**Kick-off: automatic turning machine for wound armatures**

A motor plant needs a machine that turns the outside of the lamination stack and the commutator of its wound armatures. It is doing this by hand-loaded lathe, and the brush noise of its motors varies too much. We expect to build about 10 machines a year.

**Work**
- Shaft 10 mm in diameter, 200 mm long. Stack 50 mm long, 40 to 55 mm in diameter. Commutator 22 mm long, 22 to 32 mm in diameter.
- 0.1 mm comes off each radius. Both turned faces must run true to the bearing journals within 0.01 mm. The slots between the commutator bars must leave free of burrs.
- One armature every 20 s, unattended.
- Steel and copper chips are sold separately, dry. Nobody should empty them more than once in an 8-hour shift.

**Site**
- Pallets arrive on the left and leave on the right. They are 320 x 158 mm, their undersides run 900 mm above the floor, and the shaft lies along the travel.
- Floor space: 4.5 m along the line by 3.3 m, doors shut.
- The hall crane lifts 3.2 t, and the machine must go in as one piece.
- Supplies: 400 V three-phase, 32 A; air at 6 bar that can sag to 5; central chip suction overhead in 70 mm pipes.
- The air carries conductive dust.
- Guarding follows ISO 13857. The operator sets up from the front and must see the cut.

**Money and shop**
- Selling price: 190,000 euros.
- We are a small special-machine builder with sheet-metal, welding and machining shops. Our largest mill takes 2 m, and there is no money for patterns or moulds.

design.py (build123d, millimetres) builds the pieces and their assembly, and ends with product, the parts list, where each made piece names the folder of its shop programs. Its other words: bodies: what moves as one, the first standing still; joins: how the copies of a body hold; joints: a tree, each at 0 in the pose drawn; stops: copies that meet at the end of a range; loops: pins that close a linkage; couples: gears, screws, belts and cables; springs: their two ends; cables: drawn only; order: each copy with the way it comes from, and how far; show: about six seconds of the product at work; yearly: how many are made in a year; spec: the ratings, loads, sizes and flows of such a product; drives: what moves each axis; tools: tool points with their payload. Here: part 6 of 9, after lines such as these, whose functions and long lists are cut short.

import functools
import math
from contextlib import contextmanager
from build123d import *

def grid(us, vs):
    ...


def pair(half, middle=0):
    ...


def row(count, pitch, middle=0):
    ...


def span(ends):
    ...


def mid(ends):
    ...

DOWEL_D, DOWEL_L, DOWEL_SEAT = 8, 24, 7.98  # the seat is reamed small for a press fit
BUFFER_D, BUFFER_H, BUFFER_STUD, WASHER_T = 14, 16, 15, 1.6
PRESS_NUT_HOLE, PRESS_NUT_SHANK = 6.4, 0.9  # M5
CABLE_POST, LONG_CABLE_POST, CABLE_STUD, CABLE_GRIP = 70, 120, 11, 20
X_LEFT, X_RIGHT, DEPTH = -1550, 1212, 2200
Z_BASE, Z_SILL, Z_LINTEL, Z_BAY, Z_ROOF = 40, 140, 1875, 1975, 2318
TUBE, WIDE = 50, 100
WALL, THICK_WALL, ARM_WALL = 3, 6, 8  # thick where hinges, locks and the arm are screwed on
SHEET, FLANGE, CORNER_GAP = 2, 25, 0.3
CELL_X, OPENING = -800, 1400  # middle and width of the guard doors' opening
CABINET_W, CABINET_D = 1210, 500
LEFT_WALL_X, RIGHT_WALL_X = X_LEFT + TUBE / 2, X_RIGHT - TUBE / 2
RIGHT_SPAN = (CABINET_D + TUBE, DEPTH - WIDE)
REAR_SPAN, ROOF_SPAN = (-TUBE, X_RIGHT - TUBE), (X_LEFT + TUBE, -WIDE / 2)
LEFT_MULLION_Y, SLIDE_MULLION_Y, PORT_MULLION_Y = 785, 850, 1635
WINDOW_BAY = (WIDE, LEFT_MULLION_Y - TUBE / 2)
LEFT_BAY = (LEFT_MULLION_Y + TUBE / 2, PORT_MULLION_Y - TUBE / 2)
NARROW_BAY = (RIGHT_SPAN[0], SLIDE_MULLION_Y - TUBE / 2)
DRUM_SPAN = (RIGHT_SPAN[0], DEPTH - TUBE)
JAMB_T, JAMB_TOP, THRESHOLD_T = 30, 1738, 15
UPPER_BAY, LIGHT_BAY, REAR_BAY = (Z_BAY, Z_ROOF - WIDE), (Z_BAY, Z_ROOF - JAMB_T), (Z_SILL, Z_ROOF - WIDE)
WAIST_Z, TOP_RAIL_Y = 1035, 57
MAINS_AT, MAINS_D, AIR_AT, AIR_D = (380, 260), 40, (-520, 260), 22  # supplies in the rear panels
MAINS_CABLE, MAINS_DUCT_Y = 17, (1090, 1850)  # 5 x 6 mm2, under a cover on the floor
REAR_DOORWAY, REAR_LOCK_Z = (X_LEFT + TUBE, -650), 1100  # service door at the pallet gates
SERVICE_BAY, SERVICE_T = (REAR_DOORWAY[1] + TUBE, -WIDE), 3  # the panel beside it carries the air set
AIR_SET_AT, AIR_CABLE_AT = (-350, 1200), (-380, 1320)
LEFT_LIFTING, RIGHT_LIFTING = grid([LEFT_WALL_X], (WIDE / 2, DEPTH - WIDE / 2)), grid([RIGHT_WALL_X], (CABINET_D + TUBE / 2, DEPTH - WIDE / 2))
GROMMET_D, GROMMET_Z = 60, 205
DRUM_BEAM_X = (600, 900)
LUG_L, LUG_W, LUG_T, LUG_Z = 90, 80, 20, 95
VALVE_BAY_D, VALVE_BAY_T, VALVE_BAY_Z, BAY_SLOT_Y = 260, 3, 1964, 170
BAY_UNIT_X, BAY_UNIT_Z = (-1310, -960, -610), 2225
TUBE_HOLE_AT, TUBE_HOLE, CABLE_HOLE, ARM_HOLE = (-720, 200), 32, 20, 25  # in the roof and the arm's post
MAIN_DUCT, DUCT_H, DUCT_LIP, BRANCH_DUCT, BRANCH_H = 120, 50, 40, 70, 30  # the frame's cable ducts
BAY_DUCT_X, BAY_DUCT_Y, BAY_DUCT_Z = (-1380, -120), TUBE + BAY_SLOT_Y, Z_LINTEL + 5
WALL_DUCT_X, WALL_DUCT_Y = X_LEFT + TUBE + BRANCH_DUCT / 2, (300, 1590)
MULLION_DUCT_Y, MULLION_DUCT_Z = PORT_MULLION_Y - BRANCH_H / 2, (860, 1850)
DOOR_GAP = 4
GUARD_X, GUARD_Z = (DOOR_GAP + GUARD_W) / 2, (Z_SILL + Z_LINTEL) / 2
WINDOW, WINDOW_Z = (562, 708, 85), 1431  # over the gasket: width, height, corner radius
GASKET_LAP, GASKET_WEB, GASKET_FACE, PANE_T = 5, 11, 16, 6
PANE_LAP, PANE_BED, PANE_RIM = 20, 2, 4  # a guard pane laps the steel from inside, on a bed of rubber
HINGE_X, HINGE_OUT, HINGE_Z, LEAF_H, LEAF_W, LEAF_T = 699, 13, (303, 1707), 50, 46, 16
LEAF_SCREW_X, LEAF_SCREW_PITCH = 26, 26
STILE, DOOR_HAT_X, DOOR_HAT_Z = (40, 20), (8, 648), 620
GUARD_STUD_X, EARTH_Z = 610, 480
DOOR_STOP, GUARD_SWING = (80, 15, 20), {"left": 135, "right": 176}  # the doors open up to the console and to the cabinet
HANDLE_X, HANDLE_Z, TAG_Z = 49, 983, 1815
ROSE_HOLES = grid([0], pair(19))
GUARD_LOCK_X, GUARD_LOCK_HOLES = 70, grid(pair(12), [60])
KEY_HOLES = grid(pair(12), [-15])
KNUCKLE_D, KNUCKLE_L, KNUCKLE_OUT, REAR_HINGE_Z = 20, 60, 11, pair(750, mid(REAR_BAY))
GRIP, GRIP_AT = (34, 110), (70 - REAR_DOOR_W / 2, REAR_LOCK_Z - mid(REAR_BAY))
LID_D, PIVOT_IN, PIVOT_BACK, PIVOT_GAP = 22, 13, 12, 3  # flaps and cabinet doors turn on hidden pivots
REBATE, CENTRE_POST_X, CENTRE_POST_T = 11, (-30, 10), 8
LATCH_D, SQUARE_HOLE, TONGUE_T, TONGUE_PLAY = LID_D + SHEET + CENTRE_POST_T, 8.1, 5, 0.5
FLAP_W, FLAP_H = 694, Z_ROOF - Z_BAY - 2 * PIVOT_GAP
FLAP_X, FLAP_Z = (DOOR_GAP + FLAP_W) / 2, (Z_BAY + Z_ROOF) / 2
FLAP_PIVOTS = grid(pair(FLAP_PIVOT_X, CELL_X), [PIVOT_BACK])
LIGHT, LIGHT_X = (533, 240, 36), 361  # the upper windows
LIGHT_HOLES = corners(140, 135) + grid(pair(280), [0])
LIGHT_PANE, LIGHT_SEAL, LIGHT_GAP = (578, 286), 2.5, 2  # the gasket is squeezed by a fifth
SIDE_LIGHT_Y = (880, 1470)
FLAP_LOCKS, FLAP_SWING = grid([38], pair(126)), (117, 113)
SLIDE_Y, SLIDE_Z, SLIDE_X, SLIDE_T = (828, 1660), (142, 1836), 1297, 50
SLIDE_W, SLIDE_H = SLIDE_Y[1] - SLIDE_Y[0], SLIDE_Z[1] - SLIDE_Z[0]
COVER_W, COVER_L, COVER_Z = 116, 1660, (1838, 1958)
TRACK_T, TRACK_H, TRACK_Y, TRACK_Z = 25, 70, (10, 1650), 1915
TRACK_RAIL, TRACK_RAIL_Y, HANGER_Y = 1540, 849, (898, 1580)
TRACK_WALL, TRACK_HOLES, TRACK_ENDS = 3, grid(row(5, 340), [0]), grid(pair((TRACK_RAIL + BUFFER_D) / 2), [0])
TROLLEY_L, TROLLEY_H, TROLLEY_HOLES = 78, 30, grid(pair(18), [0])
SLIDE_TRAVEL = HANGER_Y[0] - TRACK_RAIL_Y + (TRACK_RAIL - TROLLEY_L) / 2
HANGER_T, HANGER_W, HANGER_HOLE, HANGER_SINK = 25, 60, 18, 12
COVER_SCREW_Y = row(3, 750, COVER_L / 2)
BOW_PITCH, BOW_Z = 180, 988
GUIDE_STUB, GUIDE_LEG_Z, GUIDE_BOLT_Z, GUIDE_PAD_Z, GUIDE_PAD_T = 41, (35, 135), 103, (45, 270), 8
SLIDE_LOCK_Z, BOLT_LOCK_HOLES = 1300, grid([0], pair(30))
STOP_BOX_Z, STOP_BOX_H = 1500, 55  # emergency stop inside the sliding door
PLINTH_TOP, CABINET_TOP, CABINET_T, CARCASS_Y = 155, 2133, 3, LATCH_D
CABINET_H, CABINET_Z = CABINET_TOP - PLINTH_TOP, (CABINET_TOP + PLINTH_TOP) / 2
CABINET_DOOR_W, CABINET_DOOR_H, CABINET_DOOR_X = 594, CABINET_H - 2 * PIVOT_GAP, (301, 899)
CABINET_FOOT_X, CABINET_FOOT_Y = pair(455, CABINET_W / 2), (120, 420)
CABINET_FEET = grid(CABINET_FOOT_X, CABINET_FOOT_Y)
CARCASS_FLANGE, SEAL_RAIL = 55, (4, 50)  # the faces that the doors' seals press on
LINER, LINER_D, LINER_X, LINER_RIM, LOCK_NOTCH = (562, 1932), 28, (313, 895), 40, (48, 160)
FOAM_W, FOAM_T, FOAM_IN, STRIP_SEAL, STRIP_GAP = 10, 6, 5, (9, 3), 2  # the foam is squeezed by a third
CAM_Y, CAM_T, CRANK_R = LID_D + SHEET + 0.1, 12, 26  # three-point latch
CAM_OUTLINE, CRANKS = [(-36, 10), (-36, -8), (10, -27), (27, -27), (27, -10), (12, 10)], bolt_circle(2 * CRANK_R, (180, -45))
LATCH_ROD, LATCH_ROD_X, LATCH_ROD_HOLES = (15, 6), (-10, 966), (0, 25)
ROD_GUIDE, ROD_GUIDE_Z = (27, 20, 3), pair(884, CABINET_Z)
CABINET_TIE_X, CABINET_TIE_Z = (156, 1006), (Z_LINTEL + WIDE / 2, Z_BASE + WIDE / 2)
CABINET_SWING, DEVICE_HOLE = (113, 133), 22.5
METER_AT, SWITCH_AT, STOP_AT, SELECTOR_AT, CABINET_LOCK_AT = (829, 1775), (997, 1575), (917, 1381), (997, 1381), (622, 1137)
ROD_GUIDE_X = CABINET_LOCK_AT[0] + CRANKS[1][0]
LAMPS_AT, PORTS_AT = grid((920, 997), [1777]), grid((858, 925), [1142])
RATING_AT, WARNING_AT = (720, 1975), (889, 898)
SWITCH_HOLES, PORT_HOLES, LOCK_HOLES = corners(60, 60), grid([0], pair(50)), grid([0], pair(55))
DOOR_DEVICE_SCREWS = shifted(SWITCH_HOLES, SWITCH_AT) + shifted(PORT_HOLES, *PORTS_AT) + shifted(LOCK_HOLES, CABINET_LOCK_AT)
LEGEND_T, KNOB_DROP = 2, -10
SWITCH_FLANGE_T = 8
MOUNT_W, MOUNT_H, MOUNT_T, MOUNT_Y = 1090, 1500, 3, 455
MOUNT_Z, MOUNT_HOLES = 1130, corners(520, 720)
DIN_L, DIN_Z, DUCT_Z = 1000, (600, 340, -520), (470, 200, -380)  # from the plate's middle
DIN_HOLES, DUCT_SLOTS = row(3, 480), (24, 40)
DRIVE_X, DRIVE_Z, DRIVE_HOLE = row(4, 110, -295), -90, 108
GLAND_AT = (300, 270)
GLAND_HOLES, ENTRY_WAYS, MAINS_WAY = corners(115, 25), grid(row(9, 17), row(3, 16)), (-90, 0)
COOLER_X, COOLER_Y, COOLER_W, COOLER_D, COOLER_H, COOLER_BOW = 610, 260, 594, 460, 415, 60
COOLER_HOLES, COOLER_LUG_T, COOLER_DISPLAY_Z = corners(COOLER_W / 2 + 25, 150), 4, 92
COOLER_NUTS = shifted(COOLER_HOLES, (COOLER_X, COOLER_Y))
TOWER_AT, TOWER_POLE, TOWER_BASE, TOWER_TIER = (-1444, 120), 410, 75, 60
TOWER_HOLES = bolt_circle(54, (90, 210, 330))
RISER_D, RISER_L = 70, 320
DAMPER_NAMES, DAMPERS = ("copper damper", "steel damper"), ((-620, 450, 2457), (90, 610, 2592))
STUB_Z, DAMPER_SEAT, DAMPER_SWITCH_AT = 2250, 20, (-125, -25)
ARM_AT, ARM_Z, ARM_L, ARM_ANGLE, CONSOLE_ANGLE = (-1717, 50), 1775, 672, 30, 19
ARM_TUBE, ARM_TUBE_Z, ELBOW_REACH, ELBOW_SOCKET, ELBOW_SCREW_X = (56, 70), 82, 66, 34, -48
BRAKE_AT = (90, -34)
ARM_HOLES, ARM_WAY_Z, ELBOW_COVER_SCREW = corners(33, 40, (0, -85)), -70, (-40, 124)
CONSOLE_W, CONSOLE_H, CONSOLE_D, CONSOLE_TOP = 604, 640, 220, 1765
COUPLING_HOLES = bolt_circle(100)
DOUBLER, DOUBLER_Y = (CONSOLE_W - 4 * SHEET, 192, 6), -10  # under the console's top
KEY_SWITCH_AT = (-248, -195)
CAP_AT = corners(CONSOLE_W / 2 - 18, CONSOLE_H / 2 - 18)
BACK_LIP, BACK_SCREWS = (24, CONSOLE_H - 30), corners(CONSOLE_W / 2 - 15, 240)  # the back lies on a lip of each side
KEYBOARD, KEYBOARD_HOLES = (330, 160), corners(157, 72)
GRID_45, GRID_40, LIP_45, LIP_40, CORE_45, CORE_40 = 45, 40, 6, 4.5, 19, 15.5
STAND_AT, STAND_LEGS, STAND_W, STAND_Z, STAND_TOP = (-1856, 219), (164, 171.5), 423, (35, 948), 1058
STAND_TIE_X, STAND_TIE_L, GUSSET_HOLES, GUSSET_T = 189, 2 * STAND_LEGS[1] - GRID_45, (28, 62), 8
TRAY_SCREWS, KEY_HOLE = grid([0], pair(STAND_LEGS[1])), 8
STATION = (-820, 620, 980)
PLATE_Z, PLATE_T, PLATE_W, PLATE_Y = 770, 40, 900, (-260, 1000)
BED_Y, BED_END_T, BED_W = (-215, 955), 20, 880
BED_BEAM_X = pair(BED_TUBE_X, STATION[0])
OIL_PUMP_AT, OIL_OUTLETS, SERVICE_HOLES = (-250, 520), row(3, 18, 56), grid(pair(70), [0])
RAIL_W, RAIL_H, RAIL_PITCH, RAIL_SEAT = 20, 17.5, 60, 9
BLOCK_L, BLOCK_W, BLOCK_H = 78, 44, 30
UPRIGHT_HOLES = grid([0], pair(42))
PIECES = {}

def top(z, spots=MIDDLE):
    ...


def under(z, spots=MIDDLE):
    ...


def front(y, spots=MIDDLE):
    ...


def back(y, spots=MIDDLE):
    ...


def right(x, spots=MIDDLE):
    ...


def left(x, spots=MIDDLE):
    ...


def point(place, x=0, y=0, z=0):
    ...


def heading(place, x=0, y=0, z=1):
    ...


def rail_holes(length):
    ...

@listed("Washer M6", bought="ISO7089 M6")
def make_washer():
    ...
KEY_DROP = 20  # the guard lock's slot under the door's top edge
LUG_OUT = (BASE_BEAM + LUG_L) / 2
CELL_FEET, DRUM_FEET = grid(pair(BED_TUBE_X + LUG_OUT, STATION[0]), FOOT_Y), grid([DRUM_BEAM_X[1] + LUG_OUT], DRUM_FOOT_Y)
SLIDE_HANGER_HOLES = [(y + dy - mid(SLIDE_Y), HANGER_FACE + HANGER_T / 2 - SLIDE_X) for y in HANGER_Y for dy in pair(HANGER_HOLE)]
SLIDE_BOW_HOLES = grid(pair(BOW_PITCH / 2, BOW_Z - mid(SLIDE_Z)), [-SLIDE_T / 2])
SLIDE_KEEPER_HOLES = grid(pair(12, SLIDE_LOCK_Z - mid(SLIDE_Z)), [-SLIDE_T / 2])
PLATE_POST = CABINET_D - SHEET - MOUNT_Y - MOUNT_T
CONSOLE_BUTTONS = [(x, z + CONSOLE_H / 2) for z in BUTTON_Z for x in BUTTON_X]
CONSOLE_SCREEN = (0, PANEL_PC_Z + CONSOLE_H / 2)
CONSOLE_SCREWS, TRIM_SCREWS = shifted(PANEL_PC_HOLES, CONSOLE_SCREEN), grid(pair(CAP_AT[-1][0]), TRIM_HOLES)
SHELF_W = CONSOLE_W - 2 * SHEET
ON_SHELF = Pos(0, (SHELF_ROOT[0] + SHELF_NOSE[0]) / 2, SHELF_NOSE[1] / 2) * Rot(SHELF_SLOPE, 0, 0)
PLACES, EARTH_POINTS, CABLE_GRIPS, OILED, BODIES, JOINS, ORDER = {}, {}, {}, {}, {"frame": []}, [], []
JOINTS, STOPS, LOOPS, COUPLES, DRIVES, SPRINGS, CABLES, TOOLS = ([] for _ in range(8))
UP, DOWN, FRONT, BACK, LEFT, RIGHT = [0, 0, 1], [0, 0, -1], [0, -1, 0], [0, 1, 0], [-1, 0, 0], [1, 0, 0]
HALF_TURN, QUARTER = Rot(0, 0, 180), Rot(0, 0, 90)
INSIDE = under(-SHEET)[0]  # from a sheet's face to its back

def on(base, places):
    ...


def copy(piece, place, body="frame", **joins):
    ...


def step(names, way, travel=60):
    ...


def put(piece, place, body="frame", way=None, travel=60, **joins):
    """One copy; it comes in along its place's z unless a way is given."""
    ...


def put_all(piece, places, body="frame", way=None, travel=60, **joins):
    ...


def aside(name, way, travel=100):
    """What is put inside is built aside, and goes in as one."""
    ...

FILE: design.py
def standard(name, code):
    PIECES[name] = {"bought": code}
    return name


def path(*moves):
    """A way in, as straight moves from the place outward."""
    return {"path": [[round(v, 3) for v in move] for move in moves if any(move)]}


def drawn_out(place, travel, then):
    return path([travel * v for v in heading(place)], *then(*point(place, z=travel))) if then else None


def by_guard_doors(x, y, z):
    return [[0, 0, min(0, Z_LINTEL - WIDE - z)], [min(max(x, X_LEFT + 130), -250) - x, 0, 0], [0, -y - 500, 0]]


def by_flaps(x, y, z):
    return [[0, -80, 0], [-45 if abs(x - BAY_UNIT_X[1]) < 160 else 0, 0, 0], [0, -y, 0]]


def by_valve_bay(x, y, z):
    slot_x, over_lip = BAY_UNIT_X[1], (BAY_DUCT_Z + DUCT_LIP + VALVE_BAY_Z) / 2
    return [[0, BAY_DUCT_Y - y, 0], [slot_x - x, 0, 0], [0, 0, over_lip - z], [0, -WIDE, 0], *by_guard_doors(slot_x, BAY_DUCT_Y - WIDE, over_lip)]


def by_air_way(x, y, z):
    return [[COOLER_X - x, COOLER_Y - 110 - y, 0], [0, 0, Z_ROOF + 100 - z]]


def by_plinth(x, y, z):
    return [[0, 0, Z_BASE / 2 - z], [0, -100, 0]]


def by_sliding_door(x, y, z):
    return [[X_RIGHT - 130 - x, 0, 0], [0, mid(SLIDE_Y) - y, 0], [0, 0, 1500 - z], [500, 0, 0]]


def by_rear_door(x, y, z):
    return [[mid(REAR_DOORWAY) - x, 0, 0], [0, DEPTH + 200 - y, 0]]


def screws(m, length, places, body="frame", then=None):
    """Screws, studs and stop pins on whatever turns or travels go in with medium threadlocker."""
    return put_all(standard(f"Cap screw M{m}x{length}", f"ISO4762 M{m}x{length}"), places, body, drawn_out(places[0], length + 18, then), length + 2)


def button_screws(m, length, places, body="frame", then=None):
    return put_all(standard(f"Button screw M{m}x{length}", f"ISO7380 M{m}x{length}"), places, body, drawn_out(places[0], length + 18, then), length + 2)


def set_screw(m, length, place, body="frame"):
    return put(standard(f"Set screw M{m}x{length}", f"ISO4026 M{m}x{length}"), place, body, travel=32)


def nuts(m, places, body="frame"):
    return put_all(standard(f"Nut M{m}", f"ISO4032 M{m}"), places, body, travel=3 * m)


def lock_nuts(m, places, body="frame"):
    return put_all(standard(f"Lock nut M{m}", f"ISO7040 M{m}"), places, body, travel=3 * m)


def earth_stud(word, place, carrier, body="frame"):
    put("Earth stud", place, body, travel=20, weld=carrier)
    EARTH_POINTS[word] = [(body, point(place, z=z)) for z in (6, 45)]


def fit_cable_clamp(cable, place, body="frame", long=False):
    put("Long cable clamp" if long else "Cable clamp", place, body, travel=30)
    CABLE_GRIPS[cable, body] = point(place, z=LONG_CABLE_POST if long else CABLE_POST)


def dowels(places, seat, body="frame"):
    """Each is pressed half its length into the face."""
    put_all("Dowel", [place * Pos(0, 0, -DOWEL_L / 2) for place in places], body, travel=DOWEL_L, press=seat)


def bearing(number, place, inner_body, outer_body, seat, way):
    inner = copy(standard(f"Inner ring {number}", f"BEARING {number}"), place, inner_body)
    outer = copy(standard(f"Outer ring {number}", f"BEARING {number}"), place, outer_body, press=seat)
    step([inner, outer], way, 20)
    return inner


def joint(name, kind, carrier, at, axis, limits=None, **more):
    """A joint; the body that it moves has its name."""
    JOINTS.append({"name": name, "type": kind, "on": carrier, "moves": name, "at": at, "axis": axis, **({"range": list(limits)} if limits else {}), **more})


def stop(name, at, *between):
    STOPS.append({"joint": name, "at": at, "between": list(between)})


def drive(name, by, rated, peak, speed, **more):
    DRIVES.append({"joint": name, "by": list(by), "rated": rated, "peak": peak, "speed": speed, "brake": False, **more})


def guide(rail, length, place, offsets, rail_body, block_body):
    """A rail is screwed down and its blocks are run on."""
    put(rail, place, rail_body)
    screws(5, 20, on(place, top(RAIL_SEAT, grid(rail_holes(length), [0]))), rail_body)
    for x in sorted(offsets):
        put("Guide block", place * Pos(x, 0, 0), block_body, heading(place, 1, 0, 0), length / 2 - x + BLOCK_L)


# ---------------------------------------------------------------- enclosure
SILL_Z, LINTEL_Z, TOP_Z = Z_BASE + WIDE / 2, Z_LINTEL + WIDE / 2, Z_ROOF - WIDE / 2
LEFT_WINDOW = left(X_LEFT, [(mid(WINDOW_BAY), WINDOW_Z)])[0]
TRACK = right(X_RIGHT + TRACK_T, [(TRACK_RAIL_Y, TRACK_Z)])[0]
VALVE_BAY = Pos(CELL_X, TUBE, VALVE_BAY_Z)


def lay_enclosure():
    def post(piece, x, y, z=Z_BASE, way=UP, **joins):
        return put(piece, Pos(x, y, z), way=way, travel=120, **joins)

    rear_y, recess_y, cabinet_y = DEPTH - TUBE / 2, (TUBE + CABINET_D) / 2, CABINET_D + TUBE / 2
    front_sill = post("Door rail", CELL_X, TUBE / 2, SILL_Z)
    arm_post = post("Arm post", LEFT_WALL_X, WIDE / 2, weld=front_sill)
    door_post = post("Door post", -WIDE / 2, TUBE / 2, weld=front_sill)
    left_sill = post("Left rail", LEFT_WALL_X, DEPTH / 2, SILL_Z, LEFT, weld=arm_post)
    rear_left = post("Corner post", LEFT_WALL_X, DEPTH - WIDE / 2, weld=left_sill)
    rear_sill = post("Door rail", CELL_X, rear_y, SILL_Z, BACK, weld=rear_left)
    rear_mid = post("Corner post", REAR_SPAN[0] - TUBE / 2, DEPTH - WIDE / 2, weld=rear_sill)
    drum_sill = post("Rear rail", mid(REAR_SPAN), rear_y, SILL_Z, BACK, weld=rear_mid)
    corner = post("Corner post", RIGHT_WALL_X, DEPTH - WIDE / 2, weld=drum_sill)
    right_sill = post("Right sill", RIGHT_WALL_X, mid(RIGHT_SPAN), SILL_Z, RIGHT, weld=corner)
    side_post = post("Side post", RIGHT_WALL_X, cabinet_y, weld=right_sill)
    behind = [post(piece, mid(REAR_SPAN), cabinet_y, z, FRONT, weld=side_post) for piece, z in (("Cabinet sill", SILL_Z), ("Cabinet rail", LINTEL_Z), ("Rear rail", TOP_Z))]
    recess = [post("Recess rail", -TUBE / 2, recess_y, z, RIGHT, weld=[door_post, rail]) for rail, z in zip(behind, (SILL_Z, LINTEL_Z, TOP_Z))]

    put("Drop duct", left(-TUBE, [(BAY_DUCT_Y, GUARD_Z)])[0] * QUARTER, way=path([-WIDE, 0, 0], [0, 0, Z_ROOF]), weld=recess[:2])
    lugs, seam = CELL_FEET + DRUM_FEET, post("Roof beam", 0, mid(DRUM_SPAN), Z_BASE + TUBE / 2, weld=[behind[0], drum_sill])
    for piece, xs, y, sills, floor in (("Bed beam", BED_BEAM_X, DEPTH / 2, [front_sill, rear_sill, left_sill], "Cell floor"), ("Drum beam", DRUM_BEAM_X, mid(DRUM_SPAN), [behind[0], drum_sill, right_sill], "Drum floor")):
        beams = [post(piece, x, y, SILL_Z, weld=sills[:2]) for x in xs]
        for x, beam in zip(xs, beams):
            if spots := [spot for spot in lugs if abs(spot[0] - x) == LUG_OUT]:
                put_all("Foot lug", top(LUG_Z, spots), weld=beam)
        plate = post(floor, 0, 0, way=DOWN, weld=[seam, *beams, *sills])
    put("Mains duct", under(Z_BASE + BRANCH_H, [(MAINS_AT[0], mid(MAINS_DUCT_Y))])[0] * QUARTER, way=UP, weld=plate)
    for spot, turn, tube in zip(LEFT_LIFTING + RIGHT_LIFTING, (90, 0, 0, 0), (arm_post, rear_left, side_post, corner)):
        put("Lifting block", Pos(*spot, Z_ROOF) * Rot(0, 0, turn), weld=tube)

    lintel = post("Front lintel", CELL_X, TUBE / 2, LINTEL_Z, FRONT, weld=[arm_post, door_post])
    for place, rail in zip(top(Z_SILL, [(CELL_X, 0)]) + top(Z_LINTEL - DOOR_STOP[2], [(CELL_X, 0)]), (front_sill, lintel)):
        put("Door stop", place, way=FRONT, weld=rail)
    front_top = post("Front top rail", CELL_X, TOP_RAIL_Y, Z_ROOF - JAMB_T / 2, weld=[arm_post, door_post])
    rear_top = post("Door rail", CELL_X, rear_y, TOP_Z, BACK, weld=[rear_left, rear_mid])
    drum_top = post("Rear rail", mid(REAR_SPAN), rear_y, TOP_Z, BACK, weld=[rear_mid, corner])
    left_lintel, left_top = (post("Left rail", LEFT_WALL_X, DEPTH / 2, z, LEFT, weld=[arm_post, rear_left]) for z in (LINTEL_Z, TOP_Z))
    right_lintel = post("Right lintel", RIGHT_WALL_X, mid(RIGHT_SPAN), LINTEL_Z, RIGHT, weld=[side_post, corner])
    right_top = post("Right top rail", RIGHT_WALL_X, mid(RIGHT_SPAN), Z_ROOF - JAMB_T / 2, RIGHT, weld=[side_post, corner])
    roof_beam = post("Roof beam", 0, mid(DRUM_SPAN), Z_ROOF - TUBE / 2, weld=[behind[2], drum_top])
    post("Roof rail", mid(ROOF_SPAN), DEPTH / 2, Z_ROOF - TUBE / 2, weld=[left_top, roof_beam])
    mullions = [post("Mullion", LEFT_WALL_X, y, Z_SILL, LEFT, weld=[left_sill, left_lintel]) for y in (LEFT_MULLION_Y, PORT_MULLION_Y)]
    post("Waist rail", X_LEFT + (TUBE + FLANGE) / 2, mid(WINDOW_BAY), WAIST_Z, RIGHT, weld=[arm_post, mullions[0]])
    jambs = []
    for piece, y in (("Mullion", SLIDE_MULLION_Y), ("Lock mullion", PORT_MULLION_Y)):
        mullions.append(post(piece, RIGHT_WALL_X, y, Z_SILL, RIGHT, weld=[right_sill, right_lintel]))
        jambs.append(post("Jamb", X_RIGHT + JAMB_T / 2, y, Z_SILL, RIGHT, weld=mullions[-1]))
    doorway = (SLIDE_MULLION_Y + PORT_MULLION_Y) / 2
    put("Jamb head", right(X_RIGHT + JAMB_T, [(doorway, (JAMB_TOP + SLIDE_Z[1]) / 2)])[0], weld=jambs)
    post("Threshold", X_RIGHT + JAMB_T / 2, doorway, Z_SILL, RIGHT, weld=right_sill)
    put("Track bar", TRACK, weld=right_lintel)
    bay_sheet = put("Valve bay", VALVE_BAY, way=BACK, weld=[lintel, left_top])
    post("Bay duct", mid(BAY_DUCT_X), BAY_DUCT_Y, BAY_DUCT_Z, DOWN, weld=bay_sheet)
    put("Wall duct", Pos(WALL_DUCT_X, mid(WALL_DUCT_Y), BAY_DUCT_Z) * QUARTER, way=RIGHT, weld=left_lintel)
    put("Mullion duct", back(MULLION_DUCT_Y, [(WALL_DUCT_X, mid(MULLION_DUCT_Z))])[0] * QUARTER, way=RIGHT, weld=mullions[1])

    for piece, bay in (("Window panel", WINDOW_BAY), ("Left panel", LEFT_BAY)):
        put(piece, left(X_LEFT, [(mid(bay), GUARD_Z)])[0], weld=[left_sill, left_lintel])
    put("Narrow panel", right(X_RIGHT, [(mid(NARROW_BAY), GUARD_Z)])[0], weld=[right_sill, right_lintel])
    put("Left upper panel", left(X_LEFT, [(DEPTH / 2, mid(UPPER_BAY))])[0], weld=[left_lintel, left_top])
    put("Right upper panel", right(X_RIGHT, [(mid(RIGHT_SPAN), mid(LIGHT_BAY))])[0], weld=[right_lintel, right_top])
    latch_post = post("Latch post", REAR_DOORWAY[1] + TUBE / 2, rear_y, Z_SILL, BACK, weld=[rear_sill, rear_top])
    put("Door stop", Pos(REAR_DOORWAY[1] - WIDE, DEPTH, Z_SILL) * HALF_TURN, way=BACK, weld=rear_sill)
    put("Cell rear panel", back(DEPTH, [(mid(SERVICE_BAY), mid(REAR_BAY))])[0], weld=[rear_sill, rear_top, latch_post, rear_mid])
    with aside("drum rear panel", BACK):
        place = back(DEPTH, [(mid(REAR_SPAN), mid(REAR_BAY))])[0]
        put("Panel stiffener", place * INSIDE * QUARTER, weld=put("Drum rear panel", place, weld=[drum_sill, drum_top]))
    with aside("cell roof", UP):
        roofs = [put("Cell roof", Pos(0, 0, Z_ROOF), weld=[front_top, left_top, rear_top, roof_beam])]
        put_all("Press nut", top(Z_ROOF + SHEET, FLAP_PIVOTS), travel=10, press=roofs[0])
    roofs.append(put("Drum roof", Pos(0, CABINET_D, Z_ROOF), weld=[behind[2], right_top, drum_top, roof_beam]))
    post("Flap post", CELL_X, 0, Z_BAY, FRONT, weld=[lintel, front_top])
    for piece, (x, y, _), roof in zip(("Short stub", "Long stub"), DAMPERS, roofs):
        post(piece, x, y, STUB_Z, weld=roof)
    for word, place, carrier in (("arm post", right(X_LEFT + TUBE, [(WIDE - 30, EARTH_Z)]), arm_post), ("door post", back(TUBE, [(30 - WIDE, EARTH_Z)]), door_post)):
        earth_stud(word, place[0], carrier)
    earth_stud("corner post", right(X_LEFT + TUBE, [(DEPTH - 70, EARTH_Z)])[0], rear_left)

    put_all("Machine foot", top(0, lugs), way=DOWN, travel=155)
    put_all(standard("Nut M16", "ISO4032 M16"), top(LUG_Z + LUG_T, lugs), travel=80)
    put("Post grommet", front(0, [(-WIDE / 2, GROMMET_Z)])[0], snap=door_post)
    put("Arm grommet", right(X_LEFT + TUBE, [(ARM_AT[1], ARM_Z + ARM_WAY_Z)])[0], snap=arm_post)
    for piece, spot in (("Tower grommet", TOWER_AT), ("Roof grommet", TUBE_HOLE_AT)):
        put(piece, Pos(*spot, Z_ROOF + SHEET), snap=roofs[0])
    put("Slot grommet", VALVE_BAY * Pos(BAY_UNIT_X[1] - CELL_X, BAY_SLOT_Y, VALVE_BAY_T), way={"in_place": "wound"}, snap=bay_sheet)
    for piece, nut, spot, t in (("Mains inlet", "Inlet nut", MAINS_AT, SHEET), ("Air inlet", "Barrel nut", AIR_AT, SERVICE_T)):
        put(piece, back(DEPTH, [spot])[0])
        seat = front(DEPTH - t, [spot])[0]
        put(nut, seat, way=drawn_out(seat, 150, by_guard_doors))
    put("Panel grommet", back(DEPTH, [AIR_CABLE_AT])[0], snap="Cell rear panel-1")
    air_set = back(DEPTH, [AIR_SET_AT])[0]  # outside the guard, so that the air is locked off before a door is opened
    put("Air set", air_set)
    screws(6, 12, on(air_set, top(5, SERVICE_HOLES)))


def glaze(place, sheet, body="frame", way=None):
    """A guard window goes in from inside."""
    with aside(f"window in {sheet}", way or heading(place, z=-1), 60):
        pane = put("Window pane", place * Pos(0, 0, -SHEET - PANE_BED), body)
        put("Window gasket", place, body, {"in_place": "wound"}, snap=sheet, glue=[pane, sheet])


def glaze_side(place, sheet):
    with aside(f"side pane {len(PLACES.get('Side pane', [])) + 1}", heading(place), 20):
        put("Side pane", place * Pos(0, 0, 1))
        put("Side gasket", place, way={"in_place": "wound"}, snap=sheet)


def glaze_light(place, body):
    put("Light gasket", place, body, {"in_place": "wound"})
    for piece, depth in (("Light pane", SHEET + LIGHT_GAP), ("Light frame", SHEET + LIGHT_GAP + PANE_T)):
        put(piece, place * Pos(0, 0, -depth), body, heading(place, z=-1), 20)
    button_screws(4, 16, on(place, top(0, LIGHT_HOLES)), body)


def fit_tongue(piece, place, depth, body, then=None):
    seat = place * Pos(0, 0, -depth)
    put(piece, seat, body, drawn_out(seat, -10, then) or heading(place, z=-1), 10)
    button_screws(5, 8, on(seat, under(-TONGUE_T)), body, then)


DOORWAY = front(0, [(CELL_X, 0)])[0]
REAR_KEY = back(DEPTH, [(REAR_DOORWAY[1] - DOOR_GAP, REAR_LOCK_Z)])[0] * QUARTER


def lay_guard_locks():
    for x in pair(GUARD_LOCK_X):
        lock = DOORWAY * Pos(x, Z_LINTEL - DOOR_GAP - KEY_DROP, -TUBE) * Rot(0, 180, 0)
        put("Guard lock", lock, way=path([0, 20, 0], [0, 0, -200], [0, -300, 0]))
        screws(5, 30, on(lock, top(24, GUARD_LOCK_HOLES)), then=lambda *spot: [[0, 20, 0], *by_guard_doors(*spot)])
    lock = REAR_KEY * Pos(0, -KEY_DROP, -TUBE) * Rot(0, 180, 0)
    put("Guard lock", lock, way=drawn_out(lock, 20, by_rear_door))
    for seat in on(lock, top(24, GUARD_LOCK_HOLES)):
        screws(5, 30, [seat], then=lambda *spot: [[0, -20, 0], *by_rear_door(*spot)])


def lay_inside_stop():
    box = left(X_RIGHT - TUBE, [(PORT_MULLION_Y, STOP_BOX_Z)])[0]
    with aside("inside stop", drawn_out(box, 20, by_sliding_door)):
        put("Stop box", box)
        put("Emergency stop", box * Pos(0, 0, STOP_BOX_H))
    screws(5, 16, on(box, top(6, UPRIGHT_HOLES)), then=by_sliding_door)


def lay_rear_door():
    name, leaf = "rear door", back(DEPTH, [(mid(REAR_DOORWAY), mid(REAR_BAY))])[0]
    hinges = back(DEPTH, grid([REAR_DOORWAY[0] + DOOR_GAP / 2], REAR_HINGE_Z))
    with aside(name, BACK, 120):
        door = put("Rear door", leaf, name)
        put("Panel stiffener", leaf * INSIDE * QUARTER, name, weld=door)
        earth_stud(name, front(DEPTH - SHEET, [(REAR_DOORWAY[0] + TUBE, EARTH_Z)])[0], door, name)
        put("Door grip", leaf * Pos(*GRIP_AT, 0), name, snap=door)
        put("Guard key", REAR_KEY, name, FRONT)
        button_screws(5, 10, on(REAR_KEY, back(0, KEY_HOLES)), name)
    for at in hinges:
        step([copy("Pin knuckle", at, weld="Corner post-1"), copy("Door knuckle", at, name, weld=door)], BACK)
    joint(name, "hinge", "frame", point(hinges[0], z=KNUCKLE_OUT), UP, (0, 180))
    stop(name, 0, door, "Door stop-3")


def lay_guard_doors():
    handle, at = "door handle", DOORWAY * Pos(HANDLE_X, HANDLE_Z, 0)
    for hand, word in ((1, "right"), (-1, "left")):
        name, leaf = f"{word} guard door", DOORWAY * Pos(hand * GUARD_X, GUARD_Z, 0)
        with aside(name, FRONT, 120):
            door = put(name.capitalize(), leaf, name)
            put("Hinge stile", Pos(CELL_X + hand * (HINGE_X - LEAF_SCREW_X), SHEET + STILE[1] / 2, GUARD_Z), name, BACK, weld=door)
            put("Door stiffener", DOORWAY * Pos(hand * mid(DOOR_HAT_X), DOOR_HAT_Z, 0) * INSIDE, name, weld=door)
            earth_stud(name, DOORWAY * Pos(hand * GUARD_STUD_X, EARTH_Z, 0) * INSIDE, door, name)
            glaze(leaf * Pos(0, WINDOW_Z - GUARD_Z, 0), door, name)
            put("Door tag", leaf * Pos(0, TAG_Z - GUARD_Z, 0), name, glue=door)
            key_at = DOORWAY * Pos(hand * GUARD_LOCK_X, Z_LINTEL - DOOR_GAP, 0)
            put("Guard key", key_at, name, DOWN)
            button_screws(5, 10, on(key_at, back(0, KEY_HOLES)), name)
            if hand > 0:
                lever = step([copy("Handle rose", at, name), copy("Handle lever", at, handle)], FRONT)
                button_screws(4, 8, on(at, under(-SHEET, ROSE_HOLES)), name)
                fit_tongue("Handle tongue", at, FLANGE + TONGUE_PLAY, handle)
        for z in HINGE_Z:
            fixed, moving = DOORWAY * Pos(hand * HINGE_X, z - LEAF_H / 2, 0), DOORWAY * Pos(hand * HINGE_X, z + LEAF_H / 2, 0) * Rot(0, 0, 90 + 90 * hand)
            step([copy(f"{word.capitalize()} pin leaf", fixed), copy("Door leaf", moving, name)], FRONT)
            screws(6, 16, on(fixed, top(LEAF_T - 7, grid([hand * LEAF_SCREW_X], pair(LEAF_SCREW_PITCH / 2)))))
            screws(6, 20, on(moving, top(LEAF_T - 7, grid([LEAF_SCREW_X], pair(LEAF_SCREW_PITCH / 2)))), name)
        joint(name, "hinge", "frame", point(DOORWAY, hand * HINGE_X, HINGE_Z[0], HINGE_OUT), [0, 0, hand], (0, GUARD_SWING[word]), **({"after": {handle: 90}} if hand > 0 else {}))
        stop(name, 0, door, "Door stop-1")
    joint(handle, "hinge", "right guard door", point(at), BACK, (0, 90), holds_by=lever)


def pivot_bushes(leaf, w, h, hand, door, body):
    pivot = [(hand * (w / 2 - PIVOT_IN), -PIVOT_BACK)]
    seats = on(leaf, back(-h / 2 - PIVOT_GAP, pivot) + front(h / 2 + PIVOT_GAP, pivot))
    for seat in seats:
        put("Pivot bush", seat, body, heading(seat, z=-1), 12, press=door)
    return seats


def hang(name, pin, seats, hand, swing, after, ways):
    for seat, then in zip(seats, ways):
        put(pin, seat, way=drawn_out(seat, 40, then))
    joint(name, "hinge", "frame", point(seats[0]), [0, 0, hand], (0, swing), after=dict.fromkeys(after, 90))


def lay_flaps():
    wall, locks = front(0, [(CELL_X, FLAP_Z)])[0], ["lower flap lock", "upper flap lock"]
    places = on(wall, top(0, FLAP_LOCKS))
    for hand, name, swing, after in zip((-1, 1), ("left flap", "right flap"), FLAP_SWING, (locks + ["right flap"], locks)):
        leaf = wall * Pos(hand * FLAP_X, 0, 0)
        with aside(name, FRONT):
            door = put(name.capitalize(), leaf, name)
            seats = pivot_bushes(leaf, FLAP_W, FLAP_H, hand, door, name)
            glaze_light(wall * Pos(hand * LIGHT_X, 0, 0), name)
            if hand > 0:
                units = [step([copy("Lock barrel", at, name), copy("Lock insert", at, lock)], FRONT) for lock, at in zip(locks, places)]
                put_all("Barrel nut", [at * INSIDE for at in places], name)
        seats[1] *= Pos(0, 0, PRESS_NUT_SHANK - SHEET)  # the upper shoulder bears on its press nut
        hang(name, "Pivot screw", seats, hand, swing, after, (by_valve_bay, by_valve_bay))
    for lock, at, way, unit in zip(locks, places, (BACK, FRONT), units):
        fit_tongue("Lock tongue", at, LATCH_D + TONGUE_PLAY, lock, by_valve_bay)
        joint(lock, "hinge", name, point(at), way, (0, 90), holds_by=unit)


SLIDE_LOCK = front(PORT_MULLION_Y - TUBE / 2, [(RIGHT_WALL_X, SLIDE_LOCK_Z)])[0]


def lay_sliding_door():
    name, leaf = "sliding door", right(SLIDE_X, [(mid(SLIDE_Y), mid(SLIDE_Z))])[0]
    offsets = grid([y - TRACK_RAIL_Y for y in HANGER_Y], [0])
    put("Bolt lock", SLIDE_LOCK, way=RIGHT, travel=200)
    screws(5, 30, on(SLIDE_LOCK, top(24, BOLT_LOCK_HOLES)), then=by_sliding_door)
    trolleys = step([copy("Door track", TRACK), *[copy("Door trolley", place, name) for place in on(TRACK, top(0, offsets))]], RIGHT)[1:]
    button_screws(6, 16, on(TRACK, top(TRACK_WALL, TRACK_HOLES)))
    buffers = put_all("Buffer", on(TRACK, top(0, TRACK_ENDS)))
    hangers = on(TRACK, top(TROLLEY_H, offsets))
    with aside(name, RIGHT, 150):
        door = put("Sliding door", leaf, name)
        glaze(leaf * Pos(0, WINDOW_Z - mid(SLIDE_Z), 0), door, name)
        put_all("Door hanger", hangers, name, UP)
        screws(6, 16, on(leaf, front(SLIDE_H / 2 - SHEET, SLIDE_HANGER_HOLES)), name)
        put("Bow handle", front(SLIDE_Y[0], [(SLIDE_X - SLIDE_T / 2, BOW_Z)])[0] * QUARTER, name)
        screws(6, 12, on(leaf, right(SHEET - SLIDE_W / 2, SLIDE_BOW_HOLES)), name)
        put("Bolt keeper", Pos(SLIDE_X - SLIDE_T / 2, SLIDE_Y[1] - SHEET, SLIDE_LOCK_Z), name, LEFT)
        button_screws(5, 10, on(leaf, right(SLIDE_W / 2, SLIDE_KEEPER_HOLES)), name)
    screws(6, 25, [s for hanger in hangers for s in on(hanger, top(HANGER_T - HANGER_SINK, TROLLEY_HOLES))], name)
    put("Track cover", right(X_RIGHT + COVER_W, [(COVER_L / 2, mid(COVER_Z))])[0], travel=130)
    button_screws(5, 10, top(COVER_Z[1], grid([X_RIGHT + TRACK_T / 2], COVER_SCREW_Y)))
    for y in (SLIDE_MULLION_Y, PORT_MULLION_Y):
        seat, leg_x = right(X_RIGHT, [(y, GUIDE_BOLT_Z)])[0], X_RIGHT + GUIDE_STUB + GRID_45 / 2
        put("Guide stub", seat)
        with aside(f"door guide at {y}", RIGHT):
            put("Guide leg", Pos(leg_x, y, GUIDE_LEG_Z[0]))
            put("Profile foot", Pos(leg_x, y, 0), way=DOWN)
        put("Guide pad", seat * Pos(0, 0, GUIDE_STUB + GRID_45))
        washer = seat * Pos(0, 0, GUIDE_STUB + GRID_45 + GUIDE_PAD_T)
        put("Washer M6", washer)
        screws(6, 110, on(washer, top(WASHER_T)))
    joint(name, "slide", "frame", point(hangers[0]), FRONT, (0, SLIDE_TRAVEL))
    stop(name, 0, trolleys[1], buffers[1])
    stop(name, SLIDE_TRAVEL, trolleys[0], buffers[0])


def lay_glazing_and_doors():
    glaze(LEFT_WINDOW, "Window panel-1", way=path([10, 0, 0], [0, 0, 10], [WIDE, 0, 0], [0, -LEFT_MULLION_Y, 0]))
    for place in right(X_RIGHT, grid(SIDE_LIGHT_Y, [mid(LIGHT_BAY)])):
        glaze_side(place, "Right upper panel-1")
    lay_flaps()
    lay_inside_stop()
    lay_sliding_door()
    lay_guard_doors()
    lay_rear_door()


# ---------------------------------------------------------------- cabinet
MOUNT = front(MOUNT_Y, [(CABINET_W / 2, MOUNT_Z)])[0]
ENTRY = back(CABINET_D, [GLAND_AT])[0]
RAIL_DEVICES = (
    [("Main breaker", -434), *(("Circuit breaker", x) for x in row(3, 56, -322)), ("Motor starter", -190), ("Contactor", -120), ("Contactor", -65), ("Power supply", 80), ("Fuse strip", 180)],
    [("Controller", -270), ("Safety relay", -60), ("Terminal strip", 200)],
    [("Terminal strip", -350), ("Terminal strip", -130), ("Mains terminals", 130), ("Earth terminals", 330)],
)


def panel_device(piece, place, body, backing="Legend holder"):
    if piece not in ("Black button", "Selector"):
        put(backing, place, body)
    put(piece, place * Pos(0, 0, LEGEND_T), body)
    put("Contact block", place * INSIDE, body, travel=20)


def lay_cabinet_door_devices(body):
    def at(spot):
        return front(0, [spot])[0]

    door = "Right cabinet door-1"
    for piece, spot in zip(("Green button", "Red button", "Selector"), (*LAMPS_AT, SELECTOR_AT)):
        panel_device(piece, at(spot), body)
    panel_device("Emergency stop", at(STOP_AT), body, "Stop collar")
    put("Hour meter", at(METER_AT), body, snap=door)
    put("Rating plate", at(RATING_AT), body, glue=door)
    put("Warning sign", at(WARNING_AT), body, glue=door)
    put_all("Service port", front(0, PORTS_AT), body)
    knob = at(SWITCH_AT) * Pos(0, KNOB_DROP, 23)
    switch = step([copy("Main switch", at(SWITCH_AT), body), copy("Switch knob", knob * Rot(0, 0, 45), "main switch"), copy("Switch collar", knob, body)], FRONT)
    put("Switch block", at(SWITCH_AT) * INSIDE, body)
    button_screws(4, 16, on(at(SWITCH_AT), under(-SHEET - SWITCH_FLANGE_T, SWITCH_HOLES)), body)
    lock = step([copy("Lock plate", at(CABINET_LOCK_AT), body), copy("Cabinet lock insert", at(CABINET_LOCK_AT), "cabinet lock")], FRONT)
    button_screws(4, 8, back(SHEET, DOOR_DEVICE_SCREWS[len(SWITCH_HOLES):]), body)
    return switch[:2], lock, knob


def lay_latch(door, lock):
    name, at = "cabinet lock", front(0, [CABINET_LOCK_AT])[0]
    fit_tongue("Latch cam", at, CAM_Y, name, by_air_way)
    joint(name, "hinge", door, point(at), FRONT, (0, 90), holds_by=lock)
    for rod, crank, hole, level in zip(("upper latch rod", "lower latch rod"), on(at, top(-CAM_Y - CAM_T, CRANKS)), LATCH_ROD_HOLES, ROD_GUIDE_Z[::-1]):
        x, y, z = point(crank, z=-LATCH_ROD[1] / 2)
        place = crank * Rot(0, 0, math.degrees(math.atan2(level - z, ROD_GUIDE_X - x))) * Pos(-hole, 0, 0)
        put("Latch rod", place, rod, path(heading(place, -100, 0, 0), *by_air_way(x, y, PLINTH_TOP)))
        screw = crank * under(0)[0]
        put("Crank screw", screw, name, drawn_out(screw, 20, by_air_way))
        joint(rod, "hinge", name, [x, y, z], FRONT)
        LOOPS.append({"between": [rod, door], "type": "slot", "at": [ROD_GUIDE_X, y, level], "axis": FRONT, "along": heading(place, 1, 0, 0)})

def lay_cabinet():
    plan, leaves = Pos(CABINET_W / 2, CABINET_D / 2, 0), front(0, grid(CABINET_DOOR_X, [CABINET_Z]))
    with aside("cabinet", FRONT, 600):
        plinth = put("Cabinet plinth", plan * Pos(0, 0, PLINTH_TOP))
        put_all("Plinth beam", top(PLINTH_TOP - CABINET_T - LUG_T, grid(CABINET_FOOT_X, [CABINET_D / 2])), way=DOWN, travel=130, weld=plinth)
        side = [((CARCASS_Y + CABINET_D) / 2, CABINET_Z)]
        walls = [put("Cabinet side", place, weld=plinth) for place in left(0, side) + right(CABINET_W, side)]
        rear = put("Cabinet back", back(CABINET_D, [(CABINET_W / 2, CABINET_Z)])[0], weld=[plinth, *walls])
        put_all("Plate spacer", on(MOUNT, top(-MOUNT_T - PLATE_POST / 2, grid(pair(MOUNT_HOLES[-1][0]), [0]))), weld=rear)
        for word, wall, place in zip(("left side", "right side"), walls, left(0, [(WIDE, EARTH_Z)]) + right(CABINET_W, [(WIDE, EARTH_Z)])):
            earth_stud(word, place * INSIDE, wall)
        roof = put("Cabinet roof", plan * Pos(0, 0, CABINET_TOP), weld=[rear, *walls])
        rail = [(CABINET_W / 2, CARCASS_Y + SEAL_RAIL[0] / 2)]
        for place, sheet in zip(top(PLINTH_TOP, rail) + under(CABINET_TOP, rail), (plinth, roof)):
            put("Seal rail", place, way=FRONT, weld=sheet)
        with aside("cabinet header", UP):
            put_all("Press nut", under(Z_ROOF, COOLER_NUTS), travel=10, press=put("Cabinet header", plan * Pos(0, 0, Z_ROOF + SHEET), weld=roof))
        put_all("Machine foot", top(0, CABINET_FEET), way=DOWN, travel=155)
        nuts(16, top(PLINTH_TOP, CABINET_FEET))
        with aside("mounting plate", FRONT, 500):
            put("Mounting plate", MOUNT)
            rails = put_all("Top-hat rail", on(MOUNT, top(0, grid([0], DIN_Z))))
            button_screws(5, 8, on(MOUNT, top(1, grid(DIN_HOLES, DIN_Z))))
            put_all("Wiring duct", on(MOUNT, top(0, grid([0], DUCT_Z))))
            button_screws(5, 8, on(MOUNT, top(2, grid(DIN_HOLES, DUCT_Z))))
            put_all("Servo drive", on(MOUNT, top(0, grid(DRIVE_X, [DRIVE_Z]))))
            button_screws(5, 10, on(MOUNT, top(4, grid(DRIVE_X, pair(DRIVE_HOLE, DRIVE_Z)))))
            for rail, z, devices in zip(rails, DIN_Z, RAIL_DEVICES):
                step([copy(piece, MOUNT * Pos(x, z, 0), snap=rail) for piece, x in devices], FRONT)
        screws(6, 12, on(MOUNT, top(0, MOUNT_HOLES)))
        put("Cable entry", ENTRY)
        screws(4, 20, on(ENTRY, top(16, GLAND_HOLES)))
    screws(6, 12, front(CABINET_D - SHEET, grid(CABINET_TIE_X, CABINET_TIE_Z[:1])))
    for seat in back(CABINET_D + WALL, grid(CABINET_TIE_X, CABINET_TIE_Z[1:])):
        screws(6, 12, [seat], then=lambda x, y, z: [[0, 50, 0], [0, 0, 300], *by_sliding_door(x, y + 50, z + 300)])
    names = ("left cabinet door", "right cabinet door")
    for hand, name, leaf, x, swing, after in zip((-1, 1), names, leaves, LINER_X, CABINET_SWING, (["cabinet lock", names[1]], ["cabinet lock"])):
        with aside(name, FRONT):
            door = put(name.capitalize(), leaf, name)
            liner = back(LINER_D, [(x, CABINET_Z)])[0] * Rot(0, 0, 90 - 90 * hand)
            rim = put("Door liner", liner, name, weld=door)
            if hand > 0:
                put_all("Rod guide", [Pos(ROD_GUIDE_X, LINER_D, z) for z in ROD_GUIDE_Z], name, BACK, weld=rim)
            earth_stud(name, leaf * Pos(hand * (CABINET_DOOR_W / 2 - 100), EARTH_Z - CABINET_Z, 0) * INSIDE, door, name)
            put("Left door seal" if hand < 0 else "Right door seal", liner, name, glue=rim)
            seats = pivot_bushes(leaf, CABINET_DOOR_W, CABINET_DOOR_H, hand, door, name)
            if hand > 0:
                switch, lock, knob = lay_cabinet_door_devices(name)
            else:
                put("Rebate seal", leaf * Pos((CABINET_DOOR_W - STRIP_SEAL[0]) / 2 + REBATE, 0, -LID_D), name, glue=door)
        hang(name, "Hinge pin", [seat * under(-CABINET_T)[0] for seat in seats], hand, swing, after, (by_plinth, by_air_way))
    lay_latch(name, lock)
    cooler = Pos(COOLER_X, COOLER_Y, Z_ROOF + SHEET)
    step([copy("Cooler", cooler), copy("Cooler display", cooler * front(12 - COOLER_D / 2 - COOLER_BOW, [(0, COOLER_DISPLAY_Z)])[0])], UP)
    button_screws(5, 10, on(cooler, top(COOLER_LUG_T, COOLER_HOLES)))
    joint("main switch", "hinge", name, point(knob), BACK, (0, 90), holds_by=switch)


# ---------------------------------------------------------------- roof, console, stand
def lay_roof():
    tower = Pos(*TOWER_AT, Z_ROOF + SHEET)
    put("Tower pole", tower)
    button_screws(4, 8, on(tower, top(5, TOWER_HOLES)))
    put("Tower base", tower * Pos(0, 0, TOWER_POLE))
    for k, piece in enumerate(("White lamp", "Green lamp", "Red lamp")):
        put(piece, tower * Pos(0, 0, TOWER_POLE + TOWER_BASE + k * TOWER_TIER))
    for name, spot in zip(DAMPER_NAMES, DAMPERS):
        at = Pos(*spot)
        unit = step([copy("Damper", at), copy("Damper disc", at, name)], UP)
        switch = at * right(56, [DAMPER_SWITCH_AT])[0]
        put("Damper switch", switch)
        screws(4, 20, on(switch, top(12)))
        put("Riser", at * Pos(0, 0, DAMPER_SEAT))
        elbow_at = at * Pos(0, 0, DAMPER_SEAT + RISER_L)
        put("Riser elbow", elbow_at)
        for place in on(at, back(RISER_D / 2 + 12, grid([0], pair(35)))) + on(elbow_at, back(RISER_D / 2 + 12, [(0, -15)])):
            set_screw(6, 12, place)
        joint(name, "hinge", "frame", list(spot), BACK, (0, 90))
        drive(name, unit[:2], 5, 5, 180)


ARM = Pos(*ARM_AT, ARM_Z) * Rot(0, 0, ARM_ANGLE)
SWIVEL = point(ARM, -ARM_L)
CONSOLE = Pos(*SWIVEL[:2], CONSOLE_TOP) * Rot(0, 0, CONSOLE_ANGLE)
CONSOLE_FACE = CONSOLE * front(-CONSOLE_D / 2, [(0, -CONSOLE_H / 2)])[0]
CONSOLE_DEVICES = (
    "Emergency stop", "Black button", "White button", "Selector", "Green button", "White button", "Selector", "Red button",
    "White button", "Selector", "Black button", "White button", "Blue button", "Black button", "White button", "Black button",
)


def lay_console():
    bracket, far = Pos(*ARM_AT, ARM_Z), ARM * Pos(-ARM_L, 0, 0) * HALF_TURN
    along, body, shelf = heading(ARM, -1, 0, 0), "console", CONSOLE * Pos(0, 0, -CONSOLE_H)
    wall_joint = step([copy("Wall bracket", bracket), copy("Wall elbow", ARM, "arm")], LEFT)
    for holes in (ARM_HOLES[:2], ARM_HOLES[2:]):
        screws(8, 20, on(bracket, left(X_LEFT - ARM_AT[0] - 12, holes)), then=lambda x, y, z: [[0, 3 * (y - ARM_AT[1]), 0]])
    put("Brake knob", bracket * front(-50, [BRAKE_AT])[0])
    put("Arm tube", ARM * Pos(-ARM_L / 2, 0, ARM_TUBE_Z), "arm", along)
    panel_joint = step([copy("Panel elbow", far, "arm"), copy("Panel flange", CONSOLE * Pos(0, 0, ARM_Z - CONSOLE_TOP), body)], along)
    for end in (ARM, far):
        for side in (front(-35, [(ELBOW_SCREW_X, ARM_TUBE_Z)]), back(35, [(ELBOW_SCREW_X, ARM_TUBE_Z)])):
            button_screws(6, 16, on(end, side), "arm")
        put("Elbow cover", end, "arm")
        button_screws(4, 6, [end * Pos(ELBOW_COVER_SCREW[0], 0, ELBOW_COVER_SCREW[1])], "arm")
    with aside("console", DOWN):
        housing = put("Console body", CONSOLE_FACE, body)
        put("Console doubler", CONSOLE * Pos(0, 0, -SHEET), body, heading(CONSOLE, 0, 1, 0), CONSOLE_D, weld=housing)
        sheets = [put(piece, shelf, body, DOWN, weld=housing) for piece in ("Shelf pan", "Shelf top")]
        JOINS.append([*sheets, "weld"])
        for x, way in ((-CONSOLE_W / 2, -1), (SHELF_W / 2, 1)):
            put("Shelf cheek", shelf * right(x)[0], body, heading(CONSOLE, way, 0, 0), weld=sheets)
        put_all("Console corner", on(CONSOLE_FACE, top(0, CAP_AT)), body, snap=housing)
        put_all("Console trim", on(CONSOLE_FACE, top(0, grid(pair(CAP_AT[-1][0]), [0]))), body)
        screen = CONSOLE_FACE * Pos(*CONSOLE_SCREEN, 0)
        panel = copy("Operator panel", screen, body)
        step([panel, copy("Screen", screen * Pos(0, 3, 6), body, glue=panel)], heading(screen), 80)  # the glass comes bonded into its bezel
        button_screws(4, 8, on(CONSOLE_FACE, under(-SHEET, CONSOLE_SCREWS)), body)
        for holes, past_lip in zip((TRIM_SCREWS[:2], TRIM_SCREWS[2:]), pair(-2 * BACK_LIP[0])):
            button_screws(4, 6, on(CONSOLE_FACE, under(-SHEET, holes)), body, lambda *_: [heading(CONSOLE_FACE, past_lip, 0, 0), heading(CONSOLE_FACE, z=-CONSOLE_D)])
        for piece, place in zip(CONSOLE_DEVICES, on(CONSOLE_FACE, top(0, CONSOLE_BUTTONS))):
            panel_device(piece, place, body, "Stop collar" if piece == "Emergency stop" else "Legend holder")
        put("Plain button", CONSOLE_FACE * Pos(*KEY_SWITCH_AT, 0), body)
        put("Contact block", CONSOLE_FACE * under(-SHEET, [KEY_SWITCH_AT])[0], body, travel=20)
        keys = shelf * ON_SHELF
        put("Keyboard", keys, body)
        button_screws(4, 8, on(keys, top(5, KEYBOARD_HOLES)), body)
    screws(6, 16, on(CONSOLE, under(-SHEET - DOUBLER[2], COUPLING_HOLES)), body)
    lid = CONSOLE * back(CONSOLE_D / 2, [(0, -CONSOLE_H / 2)])[0]
    put("Console back", lid, body)
    button_screws(4, 8, on(lid, top(SHEET, BACK_SCREWS)), body)
    joint("arm", "hinge", "frame", point(ARM), UP, (-60, 25), holds_by=wall_joint[:2])
    joint(body, "hinge", "arm", SWIVEL, UP, (-45, 70), holds_by=panel_joint[:2])


def bolted_profile(piece, place, ends, way):
    """A profile with central bolts in its ends, whose heads slide into the rails' slots."""
    with aside(f"{piece.lower()} {len(PLACES.get(piece, [])) + 1}", way):
        put(piece, place)
        for end in on(place, ends):
            put("Central bolt", end * Pos(0, 0, LIP_45))


def lay_stand_side(rail):
    beam = put("Stand rail", rail)
    put("Slot nut 10", rail * Pos(0, 0, GRID_45 / 2), way=heading(rail, 1, 0, 0), travel=STAND_W)
    for end in (rail, rail * HALF_TURN):
        corner, outward = end * Pos(GRID_45 / 2 - STAND_LEGS[0], 0, -GRID_45 / 2), heading(end, -1, 0, 0)
        leg = corner * Pos(-GRID_45 / 2, 0, -span(STAND_Z))
        seats = on(corner, under(0, [(GUSSET_HOLES[0], 0)]) + [right(0, [(0, -GUSSET_HOLES[1])])[0] * QUARTER])
        put("Slot nut 10", seats[0], way=outward, travel=150)
        bolted_profile("Stand leg", leg, top(span(STAND_Z)), outward)
        put("Slot nut 10", seats[1], way=DOWN, travel=900)
        put("Gusset", corner, way=heading(end, 0, 1, 0))
        for seat in seats:
            screws(8, 20, [seat * Pos(0, 0, GUSSET_T)])
        put("Profile foot", leg * Pos(0, 0, -STAND_Z[0]), way=DOWN)
    return beam


def lay_stand():
    at, rails = Pos(*STAND_AT, STAND_Z[1] + GRID_45 / 2), {}
    with aside("stand", LEFT):
        for k, side in enumerate((at, at * HALF_TURN)):
            rail = side * Pos(0, -STAND_LEGS[1], 0)
            with aside(f"stand side {k + 1}", LEFT, STAND_W):
                rails[lay_stand_side(rail)] = rail
            if k == 0:
                for x, way in zip(pair(STAND_TIE_X), (LEFT, RIGHT)):
                    bolted_profile("Stand tie", at * Pos(x, 0, 0), front(-STAND_TIE_L / 2) + back(STAND_TIE_L / 2), way)
        for beam, rail in rails.items():
            for end in on(rail, left(-STAND_W / 2) + right(STAND_W / 2)):
                put("Profile cap", end, press=beam)
        put("Stand tray", at * under(GRID_45 / 2)[0], way=UP)
        button_screws(8, 14, on(at, top(GRID_45 / 2 + SHEET, TRAY_SCREWS)))


# ---------------------------------------------------------------- bed and what stands on it
BED, ON_PLATE, ROTOR = Pos(*STATION[:2], 0), Pos(*STATION[:2], PLATE_Z), Pos(*STATION)
BED_FACE = BED * Pos(0, BED_Y[0] - BED_END_T, 0)
OIL_PUMP = BED_FACE * front(0, [OIL_PUMP_AT])[0]
